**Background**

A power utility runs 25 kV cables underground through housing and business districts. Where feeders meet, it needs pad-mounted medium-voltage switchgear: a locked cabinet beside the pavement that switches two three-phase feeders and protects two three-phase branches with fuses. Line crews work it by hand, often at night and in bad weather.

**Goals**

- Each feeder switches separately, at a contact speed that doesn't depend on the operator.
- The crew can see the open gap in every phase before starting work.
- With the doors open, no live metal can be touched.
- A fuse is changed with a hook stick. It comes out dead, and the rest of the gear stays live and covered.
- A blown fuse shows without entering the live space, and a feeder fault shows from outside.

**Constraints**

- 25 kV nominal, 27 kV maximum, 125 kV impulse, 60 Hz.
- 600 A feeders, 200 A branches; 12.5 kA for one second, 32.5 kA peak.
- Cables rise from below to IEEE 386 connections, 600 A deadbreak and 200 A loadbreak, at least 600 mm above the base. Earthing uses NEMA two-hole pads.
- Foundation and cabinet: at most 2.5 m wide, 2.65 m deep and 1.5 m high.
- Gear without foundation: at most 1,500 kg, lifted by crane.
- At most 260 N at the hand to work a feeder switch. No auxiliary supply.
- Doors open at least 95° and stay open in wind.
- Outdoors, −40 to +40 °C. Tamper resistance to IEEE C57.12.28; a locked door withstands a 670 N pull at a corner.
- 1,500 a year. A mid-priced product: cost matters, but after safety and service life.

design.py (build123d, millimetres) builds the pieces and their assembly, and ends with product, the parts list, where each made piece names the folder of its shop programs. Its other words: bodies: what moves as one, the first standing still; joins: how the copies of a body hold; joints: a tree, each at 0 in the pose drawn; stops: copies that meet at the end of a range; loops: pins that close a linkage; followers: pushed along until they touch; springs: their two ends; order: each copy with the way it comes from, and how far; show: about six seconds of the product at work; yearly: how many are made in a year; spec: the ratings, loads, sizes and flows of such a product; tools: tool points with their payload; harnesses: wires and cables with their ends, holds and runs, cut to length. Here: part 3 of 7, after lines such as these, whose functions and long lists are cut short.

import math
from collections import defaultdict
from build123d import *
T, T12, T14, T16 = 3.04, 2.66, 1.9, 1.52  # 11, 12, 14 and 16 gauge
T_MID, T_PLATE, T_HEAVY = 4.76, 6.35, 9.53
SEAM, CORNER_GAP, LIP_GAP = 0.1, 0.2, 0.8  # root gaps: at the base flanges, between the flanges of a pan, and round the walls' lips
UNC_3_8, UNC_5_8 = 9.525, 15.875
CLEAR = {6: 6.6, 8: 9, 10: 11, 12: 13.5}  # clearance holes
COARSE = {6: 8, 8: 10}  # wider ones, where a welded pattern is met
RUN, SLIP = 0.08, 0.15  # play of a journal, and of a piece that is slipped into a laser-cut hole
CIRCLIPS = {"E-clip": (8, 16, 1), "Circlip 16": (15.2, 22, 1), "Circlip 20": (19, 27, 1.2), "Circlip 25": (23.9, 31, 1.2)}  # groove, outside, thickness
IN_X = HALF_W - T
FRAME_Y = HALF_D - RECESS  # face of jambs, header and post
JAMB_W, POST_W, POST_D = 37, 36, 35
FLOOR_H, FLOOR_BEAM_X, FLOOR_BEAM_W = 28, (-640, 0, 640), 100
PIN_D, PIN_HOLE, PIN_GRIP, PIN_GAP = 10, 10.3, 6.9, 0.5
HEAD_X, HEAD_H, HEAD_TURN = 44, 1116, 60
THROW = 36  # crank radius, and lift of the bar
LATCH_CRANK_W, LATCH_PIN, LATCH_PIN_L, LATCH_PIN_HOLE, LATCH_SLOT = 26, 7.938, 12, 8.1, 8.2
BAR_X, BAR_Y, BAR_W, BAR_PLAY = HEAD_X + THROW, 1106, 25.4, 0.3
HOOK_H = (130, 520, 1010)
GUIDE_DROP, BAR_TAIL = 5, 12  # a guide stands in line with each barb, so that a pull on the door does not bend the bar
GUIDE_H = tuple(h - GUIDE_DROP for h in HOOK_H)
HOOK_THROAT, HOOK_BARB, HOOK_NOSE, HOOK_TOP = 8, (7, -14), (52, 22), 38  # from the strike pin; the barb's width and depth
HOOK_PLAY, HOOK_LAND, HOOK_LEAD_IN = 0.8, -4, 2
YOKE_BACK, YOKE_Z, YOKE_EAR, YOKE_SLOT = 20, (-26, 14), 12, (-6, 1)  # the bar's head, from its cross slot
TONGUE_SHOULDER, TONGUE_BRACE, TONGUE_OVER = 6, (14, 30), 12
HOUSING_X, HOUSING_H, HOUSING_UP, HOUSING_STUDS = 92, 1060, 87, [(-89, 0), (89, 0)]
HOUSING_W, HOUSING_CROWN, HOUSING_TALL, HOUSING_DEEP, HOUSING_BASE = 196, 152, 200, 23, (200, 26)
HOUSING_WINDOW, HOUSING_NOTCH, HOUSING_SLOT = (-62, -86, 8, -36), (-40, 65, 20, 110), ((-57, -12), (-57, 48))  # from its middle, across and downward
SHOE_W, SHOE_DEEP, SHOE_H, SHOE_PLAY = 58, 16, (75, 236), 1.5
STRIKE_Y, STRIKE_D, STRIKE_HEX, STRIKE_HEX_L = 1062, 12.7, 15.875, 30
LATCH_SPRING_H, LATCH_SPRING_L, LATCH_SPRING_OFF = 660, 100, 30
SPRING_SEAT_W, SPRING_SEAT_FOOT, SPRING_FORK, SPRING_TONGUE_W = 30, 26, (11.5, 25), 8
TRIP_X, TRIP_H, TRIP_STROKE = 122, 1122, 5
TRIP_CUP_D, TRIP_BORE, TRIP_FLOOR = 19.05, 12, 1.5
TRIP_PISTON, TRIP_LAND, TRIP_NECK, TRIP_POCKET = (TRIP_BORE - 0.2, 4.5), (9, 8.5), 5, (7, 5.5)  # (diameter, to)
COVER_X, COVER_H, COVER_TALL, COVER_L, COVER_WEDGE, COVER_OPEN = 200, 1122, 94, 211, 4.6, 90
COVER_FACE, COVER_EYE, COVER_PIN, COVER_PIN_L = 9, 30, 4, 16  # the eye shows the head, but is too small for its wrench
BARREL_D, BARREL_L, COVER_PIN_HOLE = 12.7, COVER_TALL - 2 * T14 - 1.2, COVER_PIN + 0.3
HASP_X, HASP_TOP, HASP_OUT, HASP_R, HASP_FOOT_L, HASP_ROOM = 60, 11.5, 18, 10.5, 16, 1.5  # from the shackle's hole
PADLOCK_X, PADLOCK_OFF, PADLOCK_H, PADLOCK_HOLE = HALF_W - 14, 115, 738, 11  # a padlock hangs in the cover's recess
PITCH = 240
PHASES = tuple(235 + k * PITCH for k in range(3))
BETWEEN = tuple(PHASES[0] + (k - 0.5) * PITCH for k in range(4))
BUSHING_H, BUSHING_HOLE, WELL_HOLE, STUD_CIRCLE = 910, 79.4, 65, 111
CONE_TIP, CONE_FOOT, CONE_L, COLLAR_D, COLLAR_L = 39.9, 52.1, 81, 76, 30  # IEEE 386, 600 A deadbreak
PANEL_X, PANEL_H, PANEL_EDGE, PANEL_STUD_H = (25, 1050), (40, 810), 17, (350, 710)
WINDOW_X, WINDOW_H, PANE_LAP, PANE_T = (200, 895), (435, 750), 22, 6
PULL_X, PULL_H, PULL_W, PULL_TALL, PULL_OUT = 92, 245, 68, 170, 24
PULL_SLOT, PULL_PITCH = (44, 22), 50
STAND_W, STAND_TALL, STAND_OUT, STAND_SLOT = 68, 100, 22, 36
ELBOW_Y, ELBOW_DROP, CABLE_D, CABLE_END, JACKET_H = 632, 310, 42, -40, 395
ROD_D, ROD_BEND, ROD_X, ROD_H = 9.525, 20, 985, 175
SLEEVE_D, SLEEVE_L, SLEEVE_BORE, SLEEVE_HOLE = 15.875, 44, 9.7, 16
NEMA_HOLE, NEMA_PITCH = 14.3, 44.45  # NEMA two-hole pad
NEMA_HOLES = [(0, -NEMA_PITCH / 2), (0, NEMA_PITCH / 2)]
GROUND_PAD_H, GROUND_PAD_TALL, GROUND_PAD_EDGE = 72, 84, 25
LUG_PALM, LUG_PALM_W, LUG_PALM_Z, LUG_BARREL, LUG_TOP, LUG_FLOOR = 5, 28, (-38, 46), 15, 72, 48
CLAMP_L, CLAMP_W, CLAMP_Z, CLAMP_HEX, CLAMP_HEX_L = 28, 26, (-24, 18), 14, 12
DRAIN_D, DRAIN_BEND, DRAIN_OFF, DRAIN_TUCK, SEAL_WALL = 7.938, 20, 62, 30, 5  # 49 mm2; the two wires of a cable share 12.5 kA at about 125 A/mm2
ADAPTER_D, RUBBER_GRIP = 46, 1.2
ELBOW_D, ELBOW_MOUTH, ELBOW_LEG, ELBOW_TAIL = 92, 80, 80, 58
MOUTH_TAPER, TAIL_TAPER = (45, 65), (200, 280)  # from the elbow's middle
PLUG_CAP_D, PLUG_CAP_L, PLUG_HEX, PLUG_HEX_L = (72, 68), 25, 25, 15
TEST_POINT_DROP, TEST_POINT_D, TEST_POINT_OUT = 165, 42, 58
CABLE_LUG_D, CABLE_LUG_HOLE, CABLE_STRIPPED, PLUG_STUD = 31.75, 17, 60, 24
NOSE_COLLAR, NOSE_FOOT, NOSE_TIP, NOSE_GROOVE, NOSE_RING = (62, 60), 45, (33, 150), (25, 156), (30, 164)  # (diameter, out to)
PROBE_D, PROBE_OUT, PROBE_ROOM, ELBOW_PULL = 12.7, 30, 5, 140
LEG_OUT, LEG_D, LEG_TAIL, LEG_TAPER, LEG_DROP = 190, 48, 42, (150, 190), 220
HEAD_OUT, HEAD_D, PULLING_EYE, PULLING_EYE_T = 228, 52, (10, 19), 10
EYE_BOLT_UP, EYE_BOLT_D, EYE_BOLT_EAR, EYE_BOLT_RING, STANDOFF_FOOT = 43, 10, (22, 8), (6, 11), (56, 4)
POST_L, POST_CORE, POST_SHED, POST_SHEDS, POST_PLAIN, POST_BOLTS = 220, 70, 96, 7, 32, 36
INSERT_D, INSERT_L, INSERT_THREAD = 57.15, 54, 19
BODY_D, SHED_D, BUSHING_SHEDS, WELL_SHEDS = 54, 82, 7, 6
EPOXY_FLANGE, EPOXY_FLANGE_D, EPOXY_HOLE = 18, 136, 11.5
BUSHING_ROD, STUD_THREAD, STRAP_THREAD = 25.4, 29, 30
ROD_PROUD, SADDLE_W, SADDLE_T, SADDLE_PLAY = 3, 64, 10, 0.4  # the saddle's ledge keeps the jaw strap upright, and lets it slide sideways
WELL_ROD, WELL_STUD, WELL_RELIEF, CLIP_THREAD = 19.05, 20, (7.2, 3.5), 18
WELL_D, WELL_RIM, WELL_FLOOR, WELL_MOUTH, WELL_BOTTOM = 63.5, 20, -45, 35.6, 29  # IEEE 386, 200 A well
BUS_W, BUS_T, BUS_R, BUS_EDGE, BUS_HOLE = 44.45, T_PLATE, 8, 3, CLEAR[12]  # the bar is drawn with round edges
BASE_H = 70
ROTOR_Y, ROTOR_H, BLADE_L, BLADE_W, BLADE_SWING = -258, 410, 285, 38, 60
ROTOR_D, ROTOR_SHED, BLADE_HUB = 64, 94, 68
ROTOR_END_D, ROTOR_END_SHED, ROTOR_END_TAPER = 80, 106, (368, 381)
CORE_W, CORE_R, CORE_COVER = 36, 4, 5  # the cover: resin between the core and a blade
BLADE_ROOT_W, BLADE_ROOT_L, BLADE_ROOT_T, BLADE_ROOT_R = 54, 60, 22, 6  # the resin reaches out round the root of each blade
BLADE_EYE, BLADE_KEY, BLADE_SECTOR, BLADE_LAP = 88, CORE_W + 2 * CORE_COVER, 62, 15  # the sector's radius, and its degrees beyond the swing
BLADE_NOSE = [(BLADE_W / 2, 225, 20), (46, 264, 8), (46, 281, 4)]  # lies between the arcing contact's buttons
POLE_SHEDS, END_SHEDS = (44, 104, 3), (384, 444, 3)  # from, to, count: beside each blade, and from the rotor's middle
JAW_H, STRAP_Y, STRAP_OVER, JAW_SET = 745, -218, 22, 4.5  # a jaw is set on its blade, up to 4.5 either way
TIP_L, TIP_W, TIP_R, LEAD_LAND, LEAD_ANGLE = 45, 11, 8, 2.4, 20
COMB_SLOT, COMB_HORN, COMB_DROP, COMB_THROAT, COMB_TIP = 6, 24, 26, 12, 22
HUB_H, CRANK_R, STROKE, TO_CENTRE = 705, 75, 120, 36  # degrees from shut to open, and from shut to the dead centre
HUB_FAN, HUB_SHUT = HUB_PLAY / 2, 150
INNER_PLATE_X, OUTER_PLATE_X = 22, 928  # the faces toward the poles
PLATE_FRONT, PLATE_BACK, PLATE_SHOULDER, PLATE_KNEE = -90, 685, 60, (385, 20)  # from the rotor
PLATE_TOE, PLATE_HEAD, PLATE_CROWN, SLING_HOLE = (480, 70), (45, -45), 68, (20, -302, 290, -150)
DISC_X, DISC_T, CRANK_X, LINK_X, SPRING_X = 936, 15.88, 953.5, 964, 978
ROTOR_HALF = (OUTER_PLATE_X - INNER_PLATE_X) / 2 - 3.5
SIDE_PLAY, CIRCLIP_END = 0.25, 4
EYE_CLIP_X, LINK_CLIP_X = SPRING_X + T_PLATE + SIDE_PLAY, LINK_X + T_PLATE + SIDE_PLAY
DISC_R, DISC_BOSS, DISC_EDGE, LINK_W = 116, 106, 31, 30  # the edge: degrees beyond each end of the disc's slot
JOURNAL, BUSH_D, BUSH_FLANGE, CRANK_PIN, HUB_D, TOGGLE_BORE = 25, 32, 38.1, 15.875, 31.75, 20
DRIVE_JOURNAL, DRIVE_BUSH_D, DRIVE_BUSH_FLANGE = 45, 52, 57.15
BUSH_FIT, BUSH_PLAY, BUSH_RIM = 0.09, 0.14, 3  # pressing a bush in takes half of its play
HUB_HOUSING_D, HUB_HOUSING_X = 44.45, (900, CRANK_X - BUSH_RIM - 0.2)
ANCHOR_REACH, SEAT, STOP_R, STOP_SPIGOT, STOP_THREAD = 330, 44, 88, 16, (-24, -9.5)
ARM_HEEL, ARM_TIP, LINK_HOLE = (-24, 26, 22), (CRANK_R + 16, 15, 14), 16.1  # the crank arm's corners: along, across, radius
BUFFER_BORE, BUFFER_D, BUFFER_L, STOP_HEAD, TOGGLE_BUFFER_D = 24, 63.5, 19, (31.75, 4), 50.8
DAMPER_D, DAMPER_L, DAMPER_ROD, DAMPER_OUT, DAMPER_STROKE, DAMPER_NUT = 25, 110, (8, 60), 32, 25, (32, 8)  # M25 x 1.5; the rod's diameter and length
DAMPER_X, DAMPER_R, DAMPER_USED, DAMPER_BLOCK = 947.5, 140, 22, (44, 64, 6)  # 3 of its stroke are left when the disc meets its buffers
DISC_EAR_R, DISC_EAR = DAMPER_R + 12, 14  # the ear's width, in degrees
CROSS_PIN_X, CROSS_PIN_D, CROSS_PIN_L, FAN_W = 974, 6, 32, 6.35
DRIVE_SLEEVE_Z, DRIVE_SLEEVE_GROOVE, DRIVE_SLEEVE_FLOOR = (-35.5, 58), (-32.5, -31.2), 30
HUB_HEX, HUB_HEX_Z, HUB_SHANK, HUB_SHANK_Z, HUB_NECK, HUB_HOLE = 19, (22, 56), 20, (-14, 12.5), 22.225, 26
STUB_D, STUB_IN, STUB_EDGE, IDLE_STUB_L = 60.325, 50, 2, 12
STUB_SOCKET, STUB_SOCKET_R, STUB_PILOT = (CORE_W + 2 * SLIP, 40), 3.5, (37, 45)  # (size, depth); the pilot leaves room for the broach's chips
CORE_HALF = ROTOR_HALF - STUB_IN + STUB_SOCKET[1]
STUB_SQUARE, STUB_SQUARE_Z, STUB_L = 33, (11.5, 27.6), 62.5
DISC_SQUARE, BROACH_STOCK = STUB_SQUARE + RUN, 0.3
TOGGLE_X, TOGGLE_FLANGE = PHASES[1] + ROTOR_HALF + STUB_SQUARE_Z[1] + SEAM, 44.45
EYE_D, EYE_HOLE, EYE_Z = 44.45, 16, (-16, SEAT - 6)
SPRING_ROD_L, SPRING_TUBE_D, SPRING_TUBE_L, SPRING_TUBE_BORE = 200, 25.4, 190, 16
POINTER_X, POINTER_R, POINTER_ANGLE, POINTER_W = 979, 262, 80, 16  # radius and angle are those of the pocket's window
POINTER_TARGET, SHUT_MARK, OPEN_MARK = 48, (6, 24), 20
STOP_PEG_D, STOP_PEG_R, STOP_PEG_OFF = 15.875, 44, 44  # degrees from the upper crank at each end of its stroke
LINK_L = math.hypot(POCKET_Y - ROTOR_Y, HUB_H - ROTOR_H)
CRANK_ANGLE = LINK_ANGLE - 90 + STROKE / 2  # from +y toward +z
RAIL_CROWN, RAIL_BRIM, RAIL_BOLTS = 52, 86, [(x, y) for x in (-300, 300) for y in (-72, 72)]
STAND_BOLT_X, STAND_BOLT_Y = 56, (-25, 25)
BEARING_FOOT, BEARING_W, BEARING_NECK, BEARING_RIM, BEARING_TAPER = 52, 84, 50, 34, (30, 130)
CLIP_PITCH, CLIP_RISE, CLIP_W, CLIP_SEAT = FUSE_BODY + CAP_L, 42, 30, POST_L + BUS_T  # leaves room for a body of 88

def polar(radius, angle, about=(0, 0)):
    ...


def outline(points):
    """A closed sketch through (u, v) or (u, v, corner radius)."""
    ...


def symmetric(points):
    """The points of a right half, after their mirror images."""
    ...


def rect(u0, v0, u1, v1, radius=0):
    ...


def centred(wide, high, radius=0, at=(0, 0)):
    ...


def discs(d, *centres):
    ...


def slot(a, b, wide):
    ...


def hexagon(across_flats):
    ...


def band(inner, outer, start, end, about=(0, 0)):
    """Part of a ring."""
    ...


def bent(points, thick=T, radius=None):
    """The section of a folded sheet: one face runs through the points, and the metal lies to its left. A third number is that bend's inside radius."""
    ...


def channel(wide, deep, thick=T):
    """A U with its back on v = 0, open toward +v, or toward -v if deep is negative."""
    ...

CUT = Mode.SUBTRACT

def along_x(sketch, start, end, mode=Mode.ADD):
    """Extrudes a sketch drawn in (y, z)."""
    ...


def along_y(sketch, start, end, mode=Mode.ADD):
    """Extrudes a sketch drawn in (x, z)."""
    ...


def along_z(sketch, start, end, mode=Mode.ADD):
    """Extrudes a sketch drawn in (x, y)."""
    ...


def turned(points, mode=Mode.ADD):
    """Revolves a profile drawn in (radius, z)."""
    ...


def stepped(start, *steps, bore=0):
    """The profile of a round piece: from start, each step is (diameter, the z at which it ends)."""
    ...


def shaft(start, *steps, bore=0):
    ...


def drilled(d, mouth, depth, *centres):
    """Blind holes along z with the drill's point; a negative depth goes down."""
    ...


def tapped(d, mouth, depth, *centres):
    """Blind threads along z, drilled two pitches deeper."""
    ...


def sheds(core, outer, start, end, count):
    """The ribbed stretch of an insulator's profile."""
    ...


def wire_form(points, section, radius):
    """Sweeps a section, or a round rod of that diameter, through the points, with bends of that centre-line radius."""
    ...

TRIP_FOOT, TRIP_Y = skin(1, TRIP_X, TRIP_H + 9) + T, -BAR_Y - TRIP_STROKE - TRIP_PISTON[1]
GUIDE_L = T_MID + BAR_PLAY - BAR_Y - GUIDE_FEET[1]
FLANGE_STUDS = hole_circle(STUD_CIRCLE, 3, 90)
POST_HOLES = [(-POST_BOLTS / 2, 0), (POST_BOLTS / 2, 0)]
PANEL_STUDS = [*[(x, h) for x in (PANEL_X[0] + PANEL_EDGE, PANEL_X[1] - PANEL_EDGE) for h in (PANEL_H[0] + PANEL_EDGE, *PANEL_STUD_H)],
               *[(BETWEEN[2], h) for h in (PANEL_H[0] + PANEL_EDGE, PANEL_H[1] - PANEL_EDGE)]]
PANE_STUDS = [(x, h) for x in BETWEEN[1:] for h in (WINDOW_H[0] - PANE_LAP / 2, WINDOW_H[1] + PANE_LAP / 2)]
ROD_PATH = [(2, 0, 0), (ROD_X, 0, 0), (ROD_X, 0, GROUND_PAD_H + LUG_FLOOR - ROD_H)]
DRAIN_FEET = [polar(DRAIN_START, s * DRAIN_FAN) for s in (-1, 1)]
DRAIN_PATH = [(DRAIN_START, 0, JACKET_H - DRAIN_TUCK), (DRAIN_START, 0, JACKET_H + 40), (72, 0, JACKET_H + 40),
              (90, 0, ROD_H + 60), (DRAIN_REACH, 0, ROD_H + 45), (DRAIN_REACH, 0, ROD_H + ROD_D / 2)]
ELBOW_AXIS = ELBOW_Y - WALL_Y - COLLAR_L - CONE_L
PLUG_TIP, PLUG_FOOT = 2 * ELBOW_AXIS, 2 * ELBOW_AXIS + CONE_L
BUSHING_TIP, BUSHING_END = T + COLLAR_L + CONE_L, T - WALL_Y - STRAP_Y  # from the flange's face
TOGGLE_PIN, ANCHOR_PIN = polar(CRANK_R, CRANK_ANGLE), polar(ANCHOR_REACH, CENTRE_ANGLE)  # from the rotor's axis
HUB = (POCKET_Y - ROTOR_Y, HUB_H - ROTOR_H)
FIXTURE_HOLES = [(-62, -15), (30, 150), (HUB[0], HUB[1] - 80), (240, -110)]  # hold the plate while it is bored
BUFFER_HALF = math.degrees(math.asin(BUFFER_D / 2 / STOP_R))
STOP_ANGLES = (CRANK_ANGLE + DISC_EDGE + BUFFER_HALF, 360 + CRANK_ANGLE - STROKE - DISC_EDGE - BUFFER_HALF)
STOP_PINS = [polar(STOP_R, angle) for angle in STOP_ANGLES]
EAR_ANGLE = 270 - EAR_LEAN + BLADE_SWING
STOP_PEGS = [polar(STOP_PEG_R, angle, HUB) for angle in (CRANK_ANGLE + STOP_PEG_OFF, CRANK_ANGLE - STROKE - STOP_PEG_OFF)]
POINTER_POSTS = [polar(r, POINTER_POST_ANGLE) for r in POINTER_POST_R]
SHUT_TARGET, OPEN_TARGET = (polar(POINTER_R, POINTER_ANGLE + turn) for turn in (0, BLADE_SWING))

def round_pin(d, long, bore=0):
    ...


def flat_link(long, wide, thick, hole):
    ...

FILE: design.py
def make_latch_bar():
    """x counts from the bar's middle and y is the height. The crank's pin runs in the cross slot, the trip pin in the keyhole; the spring stands on the tongue."""
    yoke, ear, half = HEAD_H - THROW / 2, LATCH_SPRING_H, BAR_W / 2
    near, far = LATCH_SPRING_OFF - SPRING_TONGUE_W / 2, LATCH_SPRING_OFF + SPRING_TONGUE_W / 2
    tip, slack, trip = ear + LATCH_SPRING_L + TONGUE_OVER, (PIN_HOLE - PIN_D) / 2, TRIP_X - BAR_X
    cocked, low, high, top = (trip, TRIP_H - THROW + 0.2), yoke + YOKE_Z[0], yoke + YOKE_Z[1], TRIP_H + TRIP_LAND[0]
    head = [(-YOKE_BACK, low, 5), (trip + YOKE_EAR, low, 8), (trip + YOKE_EAR, top, 8), (trip - YOKE_EAR, top, 8), (trip - YOKE_EAR, high, 3), (-YOKE_BACK, high, 5)]
    brace = [(0, ear - TONGUE_BRACE[1]), (far + TONGUE_SHOULDER, ear - TONGUE_BRACE[0], 3), (far + TONGUE_SHOULDER, ear)]
    with BuildPart() as bar:
        along_z(rect(-half, GUIDE_H[0] - THROW - BAR_TAIL, half, yoke, 3), 0, T_MID)
        along_z(outline(head), 0, T_MID)
        along_z(outline([*brace, (far, ear), (far, tip, 3), (near, tip, 3), (near, ear), (0, ear)]), 0, T_MID)
        along_z([slot((YOKE_SLOT[0], yoke), (YOKE_SLOT[1], yoke), LATCH_SLOT)] + [slot((0, h - THROW + slack), (0, h - slack), PIN_HOLE) for h in GUIDE_H], 0, T_MID, CUT)
        along_z(slot(cocked, (trip, TRIP_H + 0.5), TRIP_NECK + 1), 0, T_MID, CUT)
        along_z(discs(TRIP_LAND[0] + 1, cocked), 0, T_MID, CUT)
    return bar.part


def make_trip_pin():
    """While the door is open its land stands in the keyhole and keeps the bar cocked. The strike plate pushes it back, and all three hooks fall"""
    with BuildPart() as pin:
        shaft(0, TRIP_PISTON, TRIP_LAND, (TRIP_NECK, -FRAME_Y - T16 - TRIP_Y))
        along_z(discs(TRIP_POCKET[0]), 0, TRIP_POCKET[1], CUT)
    return pin.part


def make_trip_cup():
    rim = -BAR_Y - BAR_PLAY - TRIP_FOOT
    with BuildPart() as cup:
        shaft(0, (TRIP_CUP_D, rim))
        along_z(discs(TRIP_BORE), TRIP_FLOOR, rim, CUT)
    return cup.part


def make_latch_hook():
    """The strike pin is the origin and +x points into the bay; the ramp lifts the bar as the door shuts."""
    root, clear = STRIKE_Y - BAR_Y + T_MID, STRIKE_D / 2 + HOOK_PLAY
    barb = [(clear, HOOK_THROAT, 3), (clear, HOOK_LAND), (clear + HOOK_LEAD_IN, HOOK_BARB[1]), (clear + HOOK_BARB[0], HOOK_BARB[1])]
    with BuildPart() as hook:
        along_z(outline([(root, HOOK_THROAT), *barb, (*HOOK_NOSE, 3), (HOOK_NOSE[0], HOOK_TOP, 3), (root, HOOK_TOP)]), -T_MID / 2, T_MID / 2)
    return hook.part


def make_strike_pin():
    with BuildPart() as pin:
        along_z(hexagon(STRIKE_HEX), 0, STRIKE_HEX_L)
        shaft(0, (STRIKE_D, BAR_X + 12 - POST_W / 2))
        tapped(8, 0, 18)
    return pin.part


def make_latch_guide():
    seat = GUIDE_L - T_MID - 2 * BAR_PLAY
    with BuildPart() as guide:
        shaft(0, (BAR_W, seat), (PIN_D, GUIDE_L))
        along_z(discs(6), 0, seat + 2 * T_MID, CUT)  # M6
    return guide.part


def make_spring_seat():
    """The bar's tongue slides through its fork"""
    half = SPRING_TONGUE_W / 2 + 0.5
    with BuildPart() as seat:
        along_x(bent([(0, SPRING_SEAT_FOOT), (0, 0), (SPRING_FORK[1], 0)]), -SPRING_SEAT_W / 2, SPRING_SEAT_W / 2)
        along_z(rect(-half, SPRING_FORK[0], half, SPRING_FORK[1]), 0, T, CUT)
    return seat.part


def make_housing_base():
    with BuildPart() as base:
        along_z(centred(*HOUSING_BASE, 3), 0, T)
        along_z(discs(6, *HOUSING_STUDS), 0, T, CUT)
    return base.part


def make_latch_housing():
    """The top hook passes through the slit above its notch."""
    half, top = T_MID / 2 + SHOE_PLAY, HOOK_H[-1] + HOOK_TOP + THROW + SHOE_PLAY
    with BuildPart() as housing:
        along_y(bent(symmetric([(HOUSING_CROWN / 2, HOUSING_DEEP), (HOUSING_CROWN / 2, 0), (HOUSING_W / 2, 0)]), T16), -HOUSING_TALL / 2, HOUSING_TALL / 2)
        along_z(discs(COARSE[6], *[(x, s * HOUSING_UP) for x, _ in HOUSING_STUDS for s in (-1, 1)]), 0, T16, CUT)
        along_z(discs(TRIP_NECK + 0.4, (TRIP_X - HOUSING_X, HOUSING_H - TRIP_H)), 0, HOUSING_DEEP + T16, CUT)
        along_z([rect(*HOUSING_WINDOW, 6), rect(*HOUSING_NOTCH, 6), slot(*HOUSING_SLOT, 10)], 0, HOUSING_DEEP + T16, CUT)
        along_z(Pos(BAR_X - HOUSING_X, 0) * rect(-half, HOUSING_H - top, half, HOUSING_TALL / 2, SHOE_PLAY), 0, HOUSING_DEEP + T16, CUT)
    return housing.part


def make_latch_shoe():
    """Covers the foot of the latch bar. The lowest guide's screw holds it, and the hook passes through its slot; y is the height."""
    half = T_MID / 2 + SHOE_PLAY
    with BuildPart() as shoe:
        along_y(Pos(0, -T16) * channel(SHOE_W, SHOE_DEEP, T16), *SHOE_H)
        along_z(rect(-half, HOOK_H[0] + HOOK_THROAT - SHOE_PLAY, half, HOOK_H[0] + HOOK_TOP + THROW + SHOE_PLAY, SHOE_PLAY), -T16, 0, CUT)
        along_z(discs(CLEAR[6], (0, GUIDE_H[0])), -T16, 0, CUT)
    return shoe.part


def make_latch_cover():
    """The hinge is the z axis."""
    half, slope = COVER_TALL / 2, math.tan(math.radians(COVER_WEDGE))
    deep = COVER_FACE + 5 + COVER_L * slope
    with BuildPart() as cover:
        along_x(bent([(deep - COVER_FACE, half), (-COVER_FACE, half), (-COVER_FACE, -half), (deep - COVER_FACE, -half)], T14), 2 * T14 - COVER_L, 5.5)
        along_z(outline([(-COVER_L, deep - COVER_FACE), (5.5, 4.6, 5), (5.5, -3), (12, -3), (12, deep), (-COVER_L, deep)]), -half, half, CUT)
        along_z(bent([(-COVER_L, deep - COVER_FACE), (-COVER_L, -COVER_FACE), (20 - COVER_L, -COVER_FACE)], T14), 2 * T14 - half, half - 2 * T14)
        along_y(discs(COVER_EYE, (HEAD_X - COVER_X, HEAD_H - COVER_H)), -COVER_FACE, T14 - COVER_FACE, CUT)
        along_z(discs(COVER_PIN_HOLE), -half, half, CUT)
    return cover.part


def make_door_hasp():
    """Stands under the latch cover, where a padlock hangs free. The shackle's hole is the origin, and +x points to the door"""
    with BuildPart() as hasp:
        along_y(bent([(HASP_OUT, -HASP_FOOT_L), (HASP_OUT, T), (-HASP_R, T)]), -HASP_R, HASP_R)
        fillet(hasp.edges().filter_by(Axis.Z).group_by(Axis.X)[0], HASP_R - 2)
        along_z(discs(PADLOCK_HOLE), 0, T, CUT)
    return hasp.part


def make_cover_hasp():
    """Hangs from the cover's lower flange, beside the door's"""
    with BuildPart() as hasp:
        along_z(outline(symmetric([(HASP_R, -HASP_R, HASP_R - 2), (HASP_R, HASP_TOP)])), 0, T)
        along_z(discs(PADLOCK_HOLE), 0, T, CUT)
    return hasp.part


def make_cover_barrel():
    """A dowel in each end carries the cover."""
    with BuildPart() as barrel:
        shaft(0, (BARREL_D, BARREL_L))
        for end, way in ((0, 1), (BARREL_L, -1)):
            drilled(COVER_PIN - 0.2, end, way * (COVER_PIN_L - 0.5))
            along_z(discs(COVER_PIN - 0.02), *sorted((end, end + way * (COVER_PIN_L - 2))), CUT)
    return barrel.part


# ======== Switch covers and earthing
def make_switch_cover():
    """x and y are the cabinet's x and height; turned over, it serves the other bay."""
    with BuildPart() as cover:
        along_z(rect(PANEL_X[0], PANEL_H[0], PANEL_X[1], PANEL_H[1], 6), -T / 2, T / 2)
        along_z([rect(WINDOW_X[0], WINDOW_H[0], WINDOW_X[1], WINDOW_H[1], 6)] + discs(COARSE[8], *PANEL_STUDS) + discs(6, *PANE_STUDS), -T, T, CUT)
    return cover.part


def make_switch_pane():
    with BuildPart() as pane:
        along_z(rect(WINDOW_X[0] - PANE_LAP, WINDOW_H[0] - PANE_LAP, WINDOW_X[1] + PANE_LAP, WINDOW_H[1] + PANE_LAP, 6), -PANE_T / 2, PANE_T / 2)
        along_z(discs(CLEAR[8], *PANE_STUDS), -PANE_T / 2, PANE_T / 2, CUT)
    return pane.part


def make_cover_pull():
    with BuildPart() as pull:
        along_x(Pos(0, PULL_OUT) * channel(PULL_TALL, -PULL_OUT, T14), -PULL_W / 2, PULL_W / 2)
        along_z([centred(*PULL_SLOT, 6, (0, k * PULL_PITCH)) for k in (-1, 0, 1)], 0, PULL_OUT, CUT)
    return pull.part


def make_ground_pad():
    half, wall = GROUND_PAD_TALL / 2, IN_X - ROD_X
    with BuildPart() as pad:
        along_z(outline([(-GROUND_PAD_EDGE, -half, 5), (wall, -half), (wall, half), (-GROUND_PAD_EDGE, half, 5)]), -T_PLATE / 2, T_PLATE / 2)
        along_z(discs(NEMA_HOLE, *NEMA_HOLES), -T_PLATE, T_PLATE, CUT)
    return pad.part


def make_ground_lug():
    with BuildPart() as lug:
        along_y(rect(-LUG_PALM_W / 2, LUG_PALM_Z[0], LUG_PALM_W / 2, LUG_PALM_Z[1], 4), -LUG_PALM / 2, LUG_PALM / 2)
        along_z(discs(LUG_BARREL), LUG_FLOOR - LUG_PALM, LUG_TOP)
        along_z(discs(ROD_D), LUG_FLOOR, LUG_TOP, CUT)
        along_y(discs(NEMA_HOLE, *NEMA_HOLES), -LUG_PALM, LUG_PALM, CUT)
    return lug.part


def make_ground_rod():
    with BuildPart() as rod:
        wire_form(ROD_PATH, ROD_D, ROD_BEND)
    return rod.part


def make_rod_sleeve():
    return round_pin(SLEEVE_D, SLEEVE_L, SLEEVE_BORE)


def make_ground_clamp():
    """The rod is the x axis; the drain wire comes down into it."""
    with BuildPart() as clamp:
        along_x(rect(-CLAMP_W / 2, CLAMP_Z[0], CLAMP_W / 2, CLAMP_Z[1], 6), -CLAMP_L / 2, CLAMP_L / 2)
        along_z(hexagon(CLAMP_HEX), CLAMP_Z[0] - CLAMP_HEX_L, CLAMP_Z[0])
        along_x(slot((0, 0), (CLAMP_W, 0), ROD_D), -CLAMP_L / 2, CLAMP_L / 2, CUT)
        along_z(discs(DRAIN_D), 0, CLAMP_Z[1], CUT)
    return clamp.part


def make_drain_wire():
    """From the cable's screen to the ground rod; the cable is the z axis."""
    with BuildPart() as drain:
        wire_form(DRAIN_PATH, DRAIN_D, DRAIN_BEND)
    return drain.part


# ======== The user's cable ends: z runs out of the bushing's tip, and -y down the cable
def make_elbow():
    half = [(ELBOW_D / 2, MOUTH_TAPER[0], 40), (ELBOW_MOUTH / 2, MOUTH_TAPER[1], 40), (ELBOW_MOUTH / 2, ELBOW_AXIS + CONE_L, 4), (0, ELBOW_AXIS + CONE_L)]
    leg = [(0, 0), (ELBOW_LEG / 2, 0), (ELBOW_LEG / 2, -TAIL_TAPER[0], 80), (ELBOW_TAIL / 2, -TAIL_TAPER[1], 80), (ELBOW_TAIL / 2, -ELBOW_DROP, 3), (0, -ELBOW_DROP)]
    cap = ELBOW_AXIS + TEST_POINT_OUT
    with BuildPart() as elbow:
        turned([(r, ELBOW_AXIS + s * z, *blend) for s in (-1, 1) for r, z, *blend in half[::s]])
        revolve(Pos(Z=ELBOW_AXIS) * outline(leg), Axis((0, 0, ELBOW_AXIS), (0, 1, 0)))
        along_z(discs(TEST_POINT_D, (0, -TEST_POINT_DROP)), ELBOW_AXIS, cap)  # the voltage test point's cap
        along_x(band(6, 12, -20, 200, (-TEST_POINT_DROP, cap + 1)), -3, 3)  # its eye, for the hook stick
        turned([(0, -CONE_L), (CONE_FOOT / 2, -CONE_L), (CONE_TIP / 2, 0), (CONE_TIP / 2, PLUG_TIP), (CONE_FOOT / 2, PLUG_FOOT), (0, PLUG_FOOT)], CUT)
        along_y(discs(ADAPTER_D - RUBBER_GRIP, (0, ELBOW_AXIS)), -ELBOW_DROP, CONE_TIP / 2 + 2, CUT)
    return elbow.part


def make_elbow_plug():
    top = PLUG_FOOT + PLUG_CAP_L
    cap = [(PLUG_CAP_D[0] / 2, PLUG_FOOT), (PLUG_CAP_D[1] / 2, top, 8), (0, top)]
    with BuildPart() as plug:
        turned([(0, -PLUG_STUD), (UNC_5_8 / 2, -PLUG_STUD), (UNC_5_8 / 2, PLUG_TIP), (CONE_TIP / 2, PLUG_TIP), (CONE_FOOT / 2, PLUG_FOOT), *cap])
        along_z(hexagon(PLUG_HEX), top, top + PLUG_HEX_L)
    return plug.part


def make_feeder_cable():
    with BuildPart() as cable:
        along_y(discs(CABLE_D, (0, ELBOW_AXIS)), CABLE_END - BUSHING_H, -CABLE_STRIPPED)
        along_y(discs(ADAPTER_D, (0, ELBOW_AXIS)), -ELBOW_DROP - 30, -CABLE_STRIPPED)
        along_y(discs(26, (0, ELBOW_AXIS)), -CABLE_STRIPPED, -23)
        along_z(discs(CABLE_LUG_D), 0, PLUG_TIP)  # lug
        along_z(rect(-10, -25, 10, 0), ELBOW_AXIS - 8, ELBOW_AXIS + 8)
        along_z(discs(CABLE_LUG_HOLE), 0, PLUG_TIP, CUT)
    return cable.part


def make_jacket_seal():
    with BuildPart() as seal:
        along_z(discs(CABLE_D + 2 * SEAL_WALL), CABLE_END, JACKET_H)
        for foot in DRAIN_FEET:
            along_z(discs(DRAIN_D + SEAL_WALL, foot), JACKET_H - DRAIN_TUCK - SEAL_WALL, JACKET_H)
        along_z(discs(CABLE_D - RUBBER_GRIP), CABLE_END, JACKET_H, CUT)
        for foot in DRAIN_FEET:
            along_z(slot((0, 0), foot, DRAIN_D), JACKET_H - DRAIN_TUCK, JACKET_H, CUT)
    return seal.part


# ======== The user's branch cable ends: z runs out of the wall, and -y down the cable
def loadbreak_nose():
    """The cone that a 200 A elbow grips, and the ring that it latches behind."""
    return [(NOSE_FOOT / 2, NOSE_COLLAR[1]), (NOSE_TIP[0] / 2, NOSE_TIP[1]), *stepped(NOSE_TIP[1], NOSE_GROOVE, NOSE_RING, bore=PROBE_D)[1:]]


def make_bushing_insert():
    """Screws onto the well's stud; its contact takes the elbow's probe."""
    collar = stepped(WELL_RIM, NOSE_COLLAR)[1:-1]
    with BuildPart() as insert:
        turned([(0, WELL_FLOOR), (WELL_BOTTOM / 2, WELL_FLOOR), (WELL_MOUTH / 2, WELL_RIM), *collar, *loadbreak_nose(), (0, NOSE_RING[1])])
        along_z(discs(PROBE_D), PROBE_OUT - PROBE_ROOM, NOSE_RING[1], CUT)
        along_z(discs(UNC_3_8), WELL_FLOOR, WELL_FLOOR + WELL_STUD + PROBE_ROOM, CUT)  # 3/8-16 UNC
    return insert.part

def make_standoff_bushing():
    """Hangs in a parking stand, where its eye bolt clamps it, and insulates the elbow that is parked on it."""
    (foot, thick), (ear, ear_t), back = STANDOFF_FOOT, EYE_BOLT_EAR, STAND_OUT - T12
    with BuildPart() as standoff:
        turned([*stepped(back - thick, (foot, back), (STAND_SLOT - RUN, STAND_OUT), NOSE_COLLAR)[:-1], *loadbreak_nose(), (0, NOSE_RING[1])])
        along_z(slot((0, 0), (0, EYE_BOLT_UP), ear), STAND_OUT, STAND_OUT + ear_t)
        along_z(discs(EYE_BOLT_D, (0, EYE_BOLT_UP)), 0, NOSE_COLLAR[1] - EYE_BOLT_RING[0] - 1)
        along_x(discs(2 * EYE_BOLT_RING[1], (EYE_BOLT_UP, NOSE_COLLAR[1])), -T, T)
        along_x(discs(2 * EYE_BOLT_RING[0], (EYE_BOLT_UP, NOSE_COLLAR[1])), -T, T, CUT)
        along_z(discs(PROBE_D), PROBE_OUT - PROBE_ROOM, NOSE_RING[1], CUT)
    return standoff.part


def make_loadbreak_elbow():
    """Is pulled off and pushed on by its eye, with a hook stick."""
    (cuff, mouth), (inner, outer) = NOSE_COLLAR, PULLING_EYE
    leg = [(0, 0), (LEG_D / 2, 0), (LEG_D / 2, -LEG_TAPER[0]), (LEG_TAIL / 2, -LEG_TAPER[1]), (LEG_TAIL / 2, -LEG_DROP, 2), (0, -LEG_DROP)]
    with BuildPart() as elbow:
        turned([(0, PROBE_OUT), (PROBE_D / 2, PROBE_OUT, 3), *reversed(loadbreak_nose()), (cuff / 2, mouth, 3), (HEAD_D / 2, HEAD_OUT, 14), (0, HEAD_OUT)])
        revolve(Pos(Z=LEG_OUT) * outline(leg), Axis((0, 0, LEG_OUT), (0, 1, 0)))
        along_x(band(inner, outer, -70, 250, (0, HEAD_OUT + inner - 2)), -PULLING_EYE_T / 2, PULLING_EYE_T / 2)
    return elbow.part


# ======== Cast insulators
def flanged_body(rod, end, count):
    """The part of a bushing or well that lies inside the compartment."""
    body, flange = BODY_D / 2, [(COLLAR_D / 2, -EPOXY_FLANGE), (EPOXY_FLANGE_D / 2, -EPOXY_FLANGE, 2), (EPOXY_FLANGE_D / 2, 0)]
    return [(rod / 2, end + ROD_PROUD), (body, end + ROD_PROUD, 6), *sheds(BODY_D, SHED_D, end + 14, -50, count), (body, -40, 8), *flange]


def make_bushing():
    """IEEE 386 600 A deadbreak interface, cone D."""
    foot, seat = T + COLLAR_L, BUSHING_END + ROD_PROUD
    nose = [(COLLAR_D / 2, 0), (COLLAR_D / 2, foot), (CONE_FOOT / 2, foot), (CONE_TIP / 2, BUSHING_TIP), (BUSHING_ROD / 2, BUSHING_TIP)]
    with BuildPart() as bushing:
        turned(flanged_body(BUSHING_ROD, BUSHING_END, BUSHING_SHEDS) + nose)
        along_z(centred(SADDLE_W, SADDLE_W, 5) - discs(BUSHING_ROD)[0], BUSHING_END - BUS_T, seat + SADDLE_T)
        along_z(rect(-SADDLE_W, -SADDLE_W, SADDLE_W, STRAP_OVER + SADDLE_PLAY), BUSHING_END - BUS_T, seat, CUT)
        along_z(discs(EPOXY_HOLE, *FLANGE_STUDS), -EPOXY_FLANGE, 0, CUT)
    return bushing.part


def make_bushing_rod():
    with BuildPart() as rod:
        turned(stepped(BUSHING_END, (BUSHING_ROD, BUSHING_TIP)))
        tapped(UNC_5_8, BUSHING_TIP, -STUD_THREAD)  # IEEE 386: 5/8-11 UNC
        tapped(12, BUSHING_END, STRAP_THREAD)
    return rod.part


def make_bushing_well():
    """IEEE 386 200 A well"""
    cup = [(WELL_D / 2, 0), (WELL_D / 2, WELL_RIM, 2), (WELL_MOUTH / 2, WELL_RIM), (WELL_BOTTOM / 2, WELL_FLOOR), (WELL_ROD / 2, WELL_FLOOR)]
    with BuildPart() as well:
        turned(flanged_body(WELL_ROD, -CLIP_SEAT, WELL_SHEDS) + cup)
        along_z(discs(EPOXY_HOLE, *FLANGE_STUDS), -EPOXY_FLANGE, 0, CUT)
    return well.part


def make_well_rod():
    with BuildPart() as rod:
        turned(stepped(-CLIP_SEAT, (WELL_ROD, WELL_FLOOR), (WELL_RELIEF[0], WELL_FLOOR + WELL_RELIEF[1]), (UNC_3_8, WELL_FLOOR + WELL_STUD)))  # IEEE 386: 3/8-16 UNC
        chamfer(rod.edges().sort_by(Axis.Z)[-1], 1)
        tapped(8, -CLIP_SEAT, CLIP_THREAD)
    return rod.part


def insert_profile():
    return stepped(0, (INSERT_D, 15), (INSERT_D - 5, 20), (INSERT_D, INSERT_L - 3))[:-1] + [(INSERT_D / 2 - 3, INSERT_L), (0, INSERT_L)]


def make_post_insulator():
    with BuildPart() as post:
        turned([(0, 0), (POST_CORE / 2, 0), *sheds(POST_CORE, POST_SHED, POST_PLAIN, POST_L - POST_PLAIN, POST_SHEDS), (POST_CORE / 2, POST_L), (0, POST_L)])
        turned(insert_profile(), CUT)
        turned([(r, POST_L - z) for r, z in insert_profile()], CUT)
    return post.part


def make_post_insert():
    with BuildPart() as insert:
        turned(insert_profile())
        tapped(8, 0, INSERT_THREAD, *POST_HOLES)
    return insert.part


# ======== Switch: z runs along the shafts, and x and y are the cabinet's y and height
def stub_shank(end, way, mode):
    """The end of a stub that is cast into the rotor."""
    r = STUB_D / 2
    turned([(radius, end - way * deep) for radius, deep in ((0, 0), (r, 0), (r, STUB_IN - STUB_EDGE), (r - STUB_EDGE, STUB_IN), (0, STUB_IN))], mode)


def stub_socket(broached):
    """The square socket in which the core is bonded, so that no torque passes through the resin."""
    (square, deep), (pilot, floor) = STUB_SOCKET, STUB_PILOT
    along_z(discs(pilot), -STUB_IN, floor - STUB_IN, CUT)
    if broached:
        along_z(centred(square, square, STUB_SOCKET_R), -STUB_IN, deep - STUB_IN, CUT)


def make_rotor():
    """The insulating shaft, cast round its core, three blades and two stubs."""
    def both_ways(points):
        return [(r, -z, *blend) for r, z, *blend in reversed(points)] + points

    pole = both_ways([(BLADE_HUB / 2, 18, 8), (ROTOR_D / 2, 30, 8), *sheds(ROTOR_D, ROTOR_SHED, *POLE_SHEDS)])
    ribs = [(r, k * PITCH + z, *blend) for k in (0, 1) for r, z, *blend in pole if k * PITCH + z > 0]
    taper = [(d / 2, z, 8) for d, z in zip((ROTOR_D, ROTOR_END_D), ROTOR_END_TAPER)]
    end = [*taper, *sheds(ROTOR_END_D, ROTOR_END_SHED, *END_SHEDS), (ROTOR_END_D / 2, ROTOR_HALF)]
    blade = make_blade()
    with BuildPart() as rotor:
        turned(both_ways([*ribs, *end, (0, ROTOR_HALF)]))
        for z in (-PITCH, 0, PITCH):
            along_z(rect(-BLADE_ROOT_W / 2, 0, BLADE_ROOT_W / 2, BLADE_ROOT_L, BLADE_ROOT_R), z - BLADE_ROOT_T / 2, z + BLADE_ROOT_T / 2)
            add(Pos(Z=z) * blade, mode=CUT)
        along_z(centred(CORE_W, CORE_W, CORE_R), -CORE_HALF, CORE_HALF, CUT)
        for s in (-1, 1):
            stub_shank(s * ROTOR_HALF, s, CUT)
    return rotor.part


def make_rotor_core():
    """Glass fibre that carries the torque from the drive stub's socket through the blades' eyes: at most 720 N m, 75 MPa, as the disc is stopped."""
    with BuildPart() as core:
        along_z(centred(CORE_W, CORE_W, CORE_R), -CORE_HALF, CORE_HALF)
    return core.part


def make_blade():
    """The sector stays between the hinge fingers through the whole swing."""
    half, root = BLADE_W / 2, BLADE_L - TIP_L
    notch = [(TIP_W - half, BLADE_L), (TIP_W - half, root), (-half, root)]
    with BuildPart() as blade:
        along_z(outline([(-half, 0), (half, 0), *BLADE_NOSE, *notch]), -BUS_T / 2, BUS_T / 2)
        along_z(discs(BLADE_EYE), -BUS_T / 2, BUS_T / 2)
        along_z(band(20, BLADE_SECTOR, -90 - BLADE_LAP, BLADE_SWING - 90 + BLADE_LAP), -BUS_T / 2, BUS_T / 2)
        along_z(centred(BLADE_KEY, BLADE_KEY, CORE_R + CORE_COVER), -BUS_T, BUS_T, CUT)
    return blade.part


def make_arcing_tip():
    """The blade's bevelled edge: it enters the jaw first and leaves it last, and carries the root of the arc"""
    edge, root, run = -BLADE_W / 2, BLADE_L - TIP_L, (BUS_T - LEAD_LAND) / 2 / math.tan(math.radians(LEAD_ANGLE))
    with BuildPart() as tip:
        along_z(outline([(edge, root), (edge + TIP_W, root), (edge + TIP_W, BLADE_L), (edge, BLADE_L, TIP_R)]), -BUS_T / 2, BUS_T / 2)
        along_y([outline([(edge, s * LEAD_LAND / 2), (edge + run, s * BUS_T / 2), (edge, s * BUS_T / 2)]) for s in (-1, 1)], root, BLADE_L, CUT)
    return tip.part


def make_idle_stub(broached=True):
    with BuildPart() as stub:
        stub_shank(0, 1, Mode.ADD)
        stub_socket(broached)
        shaft(-1, (JOURNAL - BUSH_PLAY, IDLE_STUB_L))
    return stub.part


def make_drive_stub(broached=True):
    """Takes 64 N m from the drive disc, and at most 720 N m as the disc is stopped; the toggle turns freely on its end."""
    pivot, groove = TOGGLE_BORE - RUN, STUB_L - CIRCLIP_END
    with BuildPart() as stub:
        stub_shank(0, 1, Mode.ADD)
        stub_socket(broached)
        shaft(-1, (DRIVE_JOURNAL - BUSH_PLAY, STUB_SQUARE_Z[1]), (pivot, groove), (CIRCLIPS["Circlip 20"][0], groove + 1.3), (pivot, STUB_L))  # groove for DIN 471
        along_z(discs(2 * STUB_D)[0] - centred(STUB_SQUARE, STUB_SQUARE), *STUB_SQUARE_Z, CUT)  # square for the drive disc
    return stub.part


def flanged_bush(bore, seat, flange):
    with BuildPart() as bush:
        shaft(-BUSH_RIM, (flange, 0), (seat - 0.6, 1.3), (seat + BUSH_FIT, T_PLATE), bore=bore)
    return bush.part


def make_bush():
    return flanged_bush(JOURNAL, BUSH_D, BUSH_FLANGE)


def make_drive_bush():
    return flanged_bush(DRIVE_JOURNAL, DRIVE_BUSH_D, DRIVE_BUSH_FLANGE)


def make_hub_housing():
    """Is welded through the mechanism plate, and has a bush in each end for the drive sleeve."""
    with BuildPart() as housing:
        shaft(0, (HUB_HOUSING_D, HUB_HOUSING_X[1] - HUB_HOUSING_X[0]), bore=BUSH_D)
    return housing.part


def make_switch_rail():
    half, top = (OUTER_PLATE_X - INNER_PLATE_X) / 2, BASE_H - FLOOR_H
    with BuildPart() as rail:
        along_x(bent(symmetric([(RAIL_CROWN, top - T), (RAIL_CROWN, 0), (RAIL_BRIM, 0)])), -half, half)
        along_z(discs(CLEAR[8], *[(k * PITCH + x, 0) for k in (-1, 0, 1) for x, _ in POST_HOLES]), 0, top, CUT)
        along_z(discs(CLEAR[8], *[(s * (PHASES[1] - STAND_BOLT_X), y) for s in (-1, 1) for y in STAND_BOLT_Y]), 0, top, CUT)
        along_z(discs(CLEAR[10], *RAIL_BOLTS), 0, T, CUT)
    return rail.part


def make_barrier_comb():
    """Its slots hold the barriers' lower edges"""
    half, slit = 1.5 * PITCH + COMB_HORN, COMB_SLOT / 2
    horns = symmetric([(slit, -2, 2), (slit, COMB_THROAT, 2), (slit + 4, COMB_TIP, 2), (COMB_HORN - 8, COMB_TIP, 3), (COMB_HORN, -4, 2)])
    top = [(x - PHASES[1] + u, v, r) for x in BETWEEN for u, v, r in horns]
    with BuildPart() as comb:
        along_z(outline([(-half, -COMB_DROP, 3), (half, -COMB_DROP, 3), *reversed(top)]), 0, T)
    return comb.part


def make_mechanism_plate():
    """The rotor's axis is the origin"""
    foot = FLOOR_H - ROTOR_H
    head = [(HUB[0] + u, HUB[1] + PLATE_CROWN, 25) for u in PLATE_HEAD]
    toe = [(u, foot + PLATE_TOE[1], 20) for u in (PLATE_BACK, PLATE_TOE[0])]
    with BuildPart() as plate:
        along_z(outline([(PLATE_FRONT, foot), (PLATE_BACK, foot), *toe, (*PLATE_KNEE, 20), *head, (PLATE_FRONT, PLATE_SHOULDER, 20)]), 0, T_PLATE)
        along_z(discs(DRIVE_BUSH_D) + discs(HUB_HOUSING_D + SLIP, HUB), 0, T_PLATE, CUT)
        along_z(discs(EYE_HOLE, ANCHOR_PIN, *STOP_PEGS) + discs(STOP_SPIGOT + SLIP, *STOP_PINS) + discs(CLEAR[6], *FIXTURE_HOLES), 0, T_PLATE, CUT)
        along_z(rect(*SLING_HOLE, 30), 0, T_PLATE, CUT)  # takes a sling
    return plate.part


def make_bearing_stand():
    high, half, neck = ROTOR_H - BASE_H, BEARING_W / 2, BEARING_NECK / 2
    top = high + BEARING_RIM
    reliefs = [outline([(s * half, BEARING_TAPER[0]), (s * neck, BEARING_TAPER[1], 30), (s * neck, top), (s * half, top)]) for s in (-1, 1)]
    with BuildPart() as stand:
        along_y(bent([(-T_PLATE, top), (-T_PLATE, 0), (BEARING_FOOT, 0)], T_PLATE, 8), -half, half)
        along_x(reliefs, -T_PLATE, 0, CUT)  # keeps 191 from the bus
        along_x(discs(BUSH_D, (0, high)), -T_PLATE, 0, CUT)
        along_z(discs(CLEAR[8], *[(STAND_BOLT_X - INNER_PLATE_X, y) for y in STAND_BOLT_Y]), 0, T_PLATE, CUT)
    return stand.part


def make_drive_disc(broached=True):
    """On opening, the toggle's pin runs free in the arc until the spring is 24 degrees past centre, and then knocks the blades out of their jaws.
    On closing, the hand brings the blades to 36 degrees from the jaws, and the spring throws them home. At each end both lobes meet a buffer,
    but on opening the ear first drives the damper in, which takes up the whole 66 J, so that the blades cannot rebound"""
    wide, square = TOGGLE_BUFFER_D + 2 * PIN_GAP, DISC_SQUARE - 2 * BROACH_STOCK * (not broached)
    start, end = CRANK_ANGLE - STROKE + BLADE_SWING, CRANK_ANGLE
    lobes = [(start - DISC_EDGE, end + DISC_EDGE), (STOP_ANGLES[0] + BUFFER_HALF + BLADE_SWING, STOP_ANGLES[1] - BUFFER_HALF)]
    with BuildPart() as disc:
        along_z(discs(DISC_BOSS), 0, DISC_T)
        along_z([band(DISC_BOSS / 4, DISC_R, *lobe) for lobe in lobes], 0, DISC_T)
        along_z(band(DISC_BOSS / 4, DISC_EAR_R, EAR_ANGLE, EAR_ANGLE + DISC_EAR), 0, DISC_T)
        along_z(band(CRANK_R - wide / 2, CRANK_R + wide / 2, start, end), 0, DISC_T, CUT)
        along_z(discs(wide, polar(CRANK_R, start), polar(CRANK_R, end)), 0, DISC_T, CUT)
        along_z([centred(square, square)] + discs(EYE_HOLE, *POINTER_POSTS), 0, DISC_T, CUT)
    return disc.part


def make_crank_arm():
    with BuildPart() as arm:
        along_z(outline([*((u, -v, r) for u, v, r in (ARM_HEEL, ARM_TIP)), ARM_TIP, ARM_HEEL]), 0, T_HEAVY)
        along_z(discs(HUB_D + SLIP) + discs(EYE_HOLE, (CRANK_R, 0)), 0, T_HEAVY, CUT)
    return arm.part


def make_toggle_hub():
    """Is welded on the crank arm's outer side; its flange keeps the drive disc on its square."""
    with BuildPart() as hub:
        shaft(0, (TOGGLE_FLANGE, CRANK_X - TOGGLE_X), (HUB_D, STUB_L - STUB_SQUARE_Z[1] - CIRCLIP_END - 0.2), bore=TOGGLE_BORE)
    return hub.part


def grooved_pin(grip, *shoulder):
    with BuildPart() as pin:
        shaft(0, *shoulder, (CRANK_PIN, grip), (CIRCLIPS["Circlip 16"][0], grip + 1.1), (CRANK_PIN, grip + CIRCLIP_END))  # groove for DIN 471
    return pin.part


def make_toggle_pin():
    return grooved_pin(EYE_CLIP_X - DISC_X)


def make_crank_pin():
    return grooved_pin(LINK_CLIP_X - CRANK_X)


def make_anchor_pin():
    return grooved_pin(EYE_CLIP_X - OUTER_PLATE_X, (CRANK_PIN, T_PLATE), (25.4, SPRING_X - T_PLATE - SIDE_PLAY - OUTER_PLATE_X))


def make_stop_pin():
    """Its head keeps the buffer on, and its spigot takes the blow; z = 0 is the plate's outer face."""
    with BuildPart() as pin:
        shaft(STOP_THREAD[0], (12, STOP_THREAD[1]), (9.4, PIN_GAP - T_PLATE), (STOP_SPIGOT, 0), (BUFFER_BORE, BUFFER_L), (STOP_HEAD[0], BUFFER_L + STOP_HEAD[1]))  # M12
    return pin.part


def make_stop_peg():
    """Meets the upper crank four degrees beyond its stroke, so that a forced handle cannot crush the buffers."""
    return round_pin(STOP_PEG_D, CRANK_X + T_HEAVY - OUTER_PLATE_X)


def make_stop_buffer():
    return make_ring(BUFFER_BORE + SEAM, BUFFER_D, BUFFER_L)  # two of them share what the jaws leave of the closing blow of 24 J


def make_toggle_buffer():
    return make_ring(CRANK_PIN + SEAM, TOGGLE_BUFFER_D, CRANK_X - DISC_X)  # softens the toggle's blow on the disc


def make_damper_block():
    """Is welded on the mechanism plate's front edge. The damper is screwed through it to set its stroke, and locked by its nut"""
    with BuildPart() as block:
        along_z(centred(*DAMPER_BLOCK), 0, DISC_T)
        along_z(discs(DAMPER_D), 0, DISC_T, CUT)  # M25 x 1.5
    return block.part


def make_damper():
    with BuildPart() as damper:
        shaft(-DAMPER_L, (DAMPER_D, 0))
        along_z(discs(DAMPER_ROD[0] + RUN), DAMPER_OUT - DAMPER_ROD[1] - DAMPER_STROKE, 0, CUT)
    return damper.part


def make_damper_rod():
    (d, long), r = DAMPER_ROD, DAMPER_ROD[0] / 2
    with BuildPart() as rod:
        turned([(0, DAMPER_OUT - long), (r, DAMPER_OUT - long), (r, DAMPER_OUT, d / 4), (0, DAMPER_OUT)])
    return rod.part


def make_coupling_link():
    return flat_link(LINK_L, LINK_W, T_PLATE, LINK_HOLE)


def spring_guide(d, long, bore=0):
    """An eye and a seat for the toggle spring; rod and tube slide in each other and keep it straight."""
    with BuildPart() as guide:
        shaft(EYE_Z[0], (EYE_D, SEAT), (d, long))
        along_z([rect(s * T_PLATE, -EYE_D, s * EYE_D, EYE_D) for s in (-1, 1)], *EYE_Z, CUT)
        along_x(discs(EYE_HOLE), -EYE_D, EYE_D, CUT)
        if bore:
            drilled(bore, long, SEAT + 8 - long)
    return guide.part


def make_spring_rod():
    return spring_guide(SPRING_TUBE_BORE - 0.2, SPRING_ROD_L)


def make_spring_tube():
    return spring_guide(SPRING_TUBE_D, SPRING_TUBE_L, SPRING_TUBE_BORE)


def make_drive_sleeve():
    """The hub's cross pin has play in its slots, so that the toggle runs ahead of the hand; the hand can follow, and force blades that stick.
    z = 0 is the plate's inner face"""
    pin, journal, bore = CROSS_PIN_X - OUTER_PLATE_X, JOURNAL - BUSH_PLAY, HUB_SHANK / 2
    (start, end), groove = DRIVE_SLEEVE_Z, DRIVE_SLEEVE_GROOVE
    with BuildPart() as sleeve:
        shaft(start, (journal, groove[0]), (CIRCLIPS["Circlip 25"][0], groove[1]), (journal, CRANK_X - OUTER_PLATE_X), (HUB_D, end))  # groove for DIN 471
        turned([(0, DRIVE_SLEEVE_FLOOR), (bore, DRIVE_SLEEVE_FLOOR), (bore, end - 0.5), (bore + 0.5, end), (0, end)], CUT)
        along_z([outline([(0, 0), polar(HUB_D, way - HUB_FAN), polar(HUB_D, way + HUB_FAN)]) for way in (0, 180)], pin - FAN_W / 2, pin + FAN_W / 2, CUT)
        for s in (-1, 1):
            extrude(Plane((0, 0, pin), z_dir=polar(1, s * HUB_FAN)).location * discs(FAN_W)[0], HUB_D, both=True, mode=CUT)
    return sleeve.part


def make_operating_hub():
    """z = 0 is the cross pin."""
    with BuildPart() as hub:
        turned(stepped(HUB_SHANK_Z[0], (HUB_SHANK - RUN, HUB_SHANK_Z[1]), (HUB_NECK, HUB_HEX_Z[0])))
        chamfer(hub.edges().sort_by(Axis.Z)[0], 0.5)
        along_z(hexagon(HUB_HEX), *HUB_HEX_Z)
        along_x(discs(CROSS_PIN_D - 0.02), -HUB_HEX, HUB_HEX, CUT)
    return hub.part


def make_pointer():
    """Is fast to the rotor's disc, whatever the handle does. The pocket's window shows its bar when the blades are shut, and its ring when they are open."""
    frame = [POINTER_POSTS[0], SHUT_TARGET, OPEN_TARGET, POINTER_POSTS[1]]
    with BuildPart() as pointer:
        for a, b in zip(frame, frame[1:]):
            along_z(slot(a, b, POINTER_W), 0, T14)
        along_z([slot(*POINTER_POSTS, 2 * POINTER_W)] + discs(POINTER_TARGET, SHUT_TARGET, OPEN_TARGET), 0, T14)
        along_z([centred(*SHUT_MARK, 1, SHUT_TARGET)] + discs(OPEN_MARK, OPEN_TARGET) + discs(CLEAR[6], *POINTER_POSTS), 0, T14, CUT)
    return pointer.part
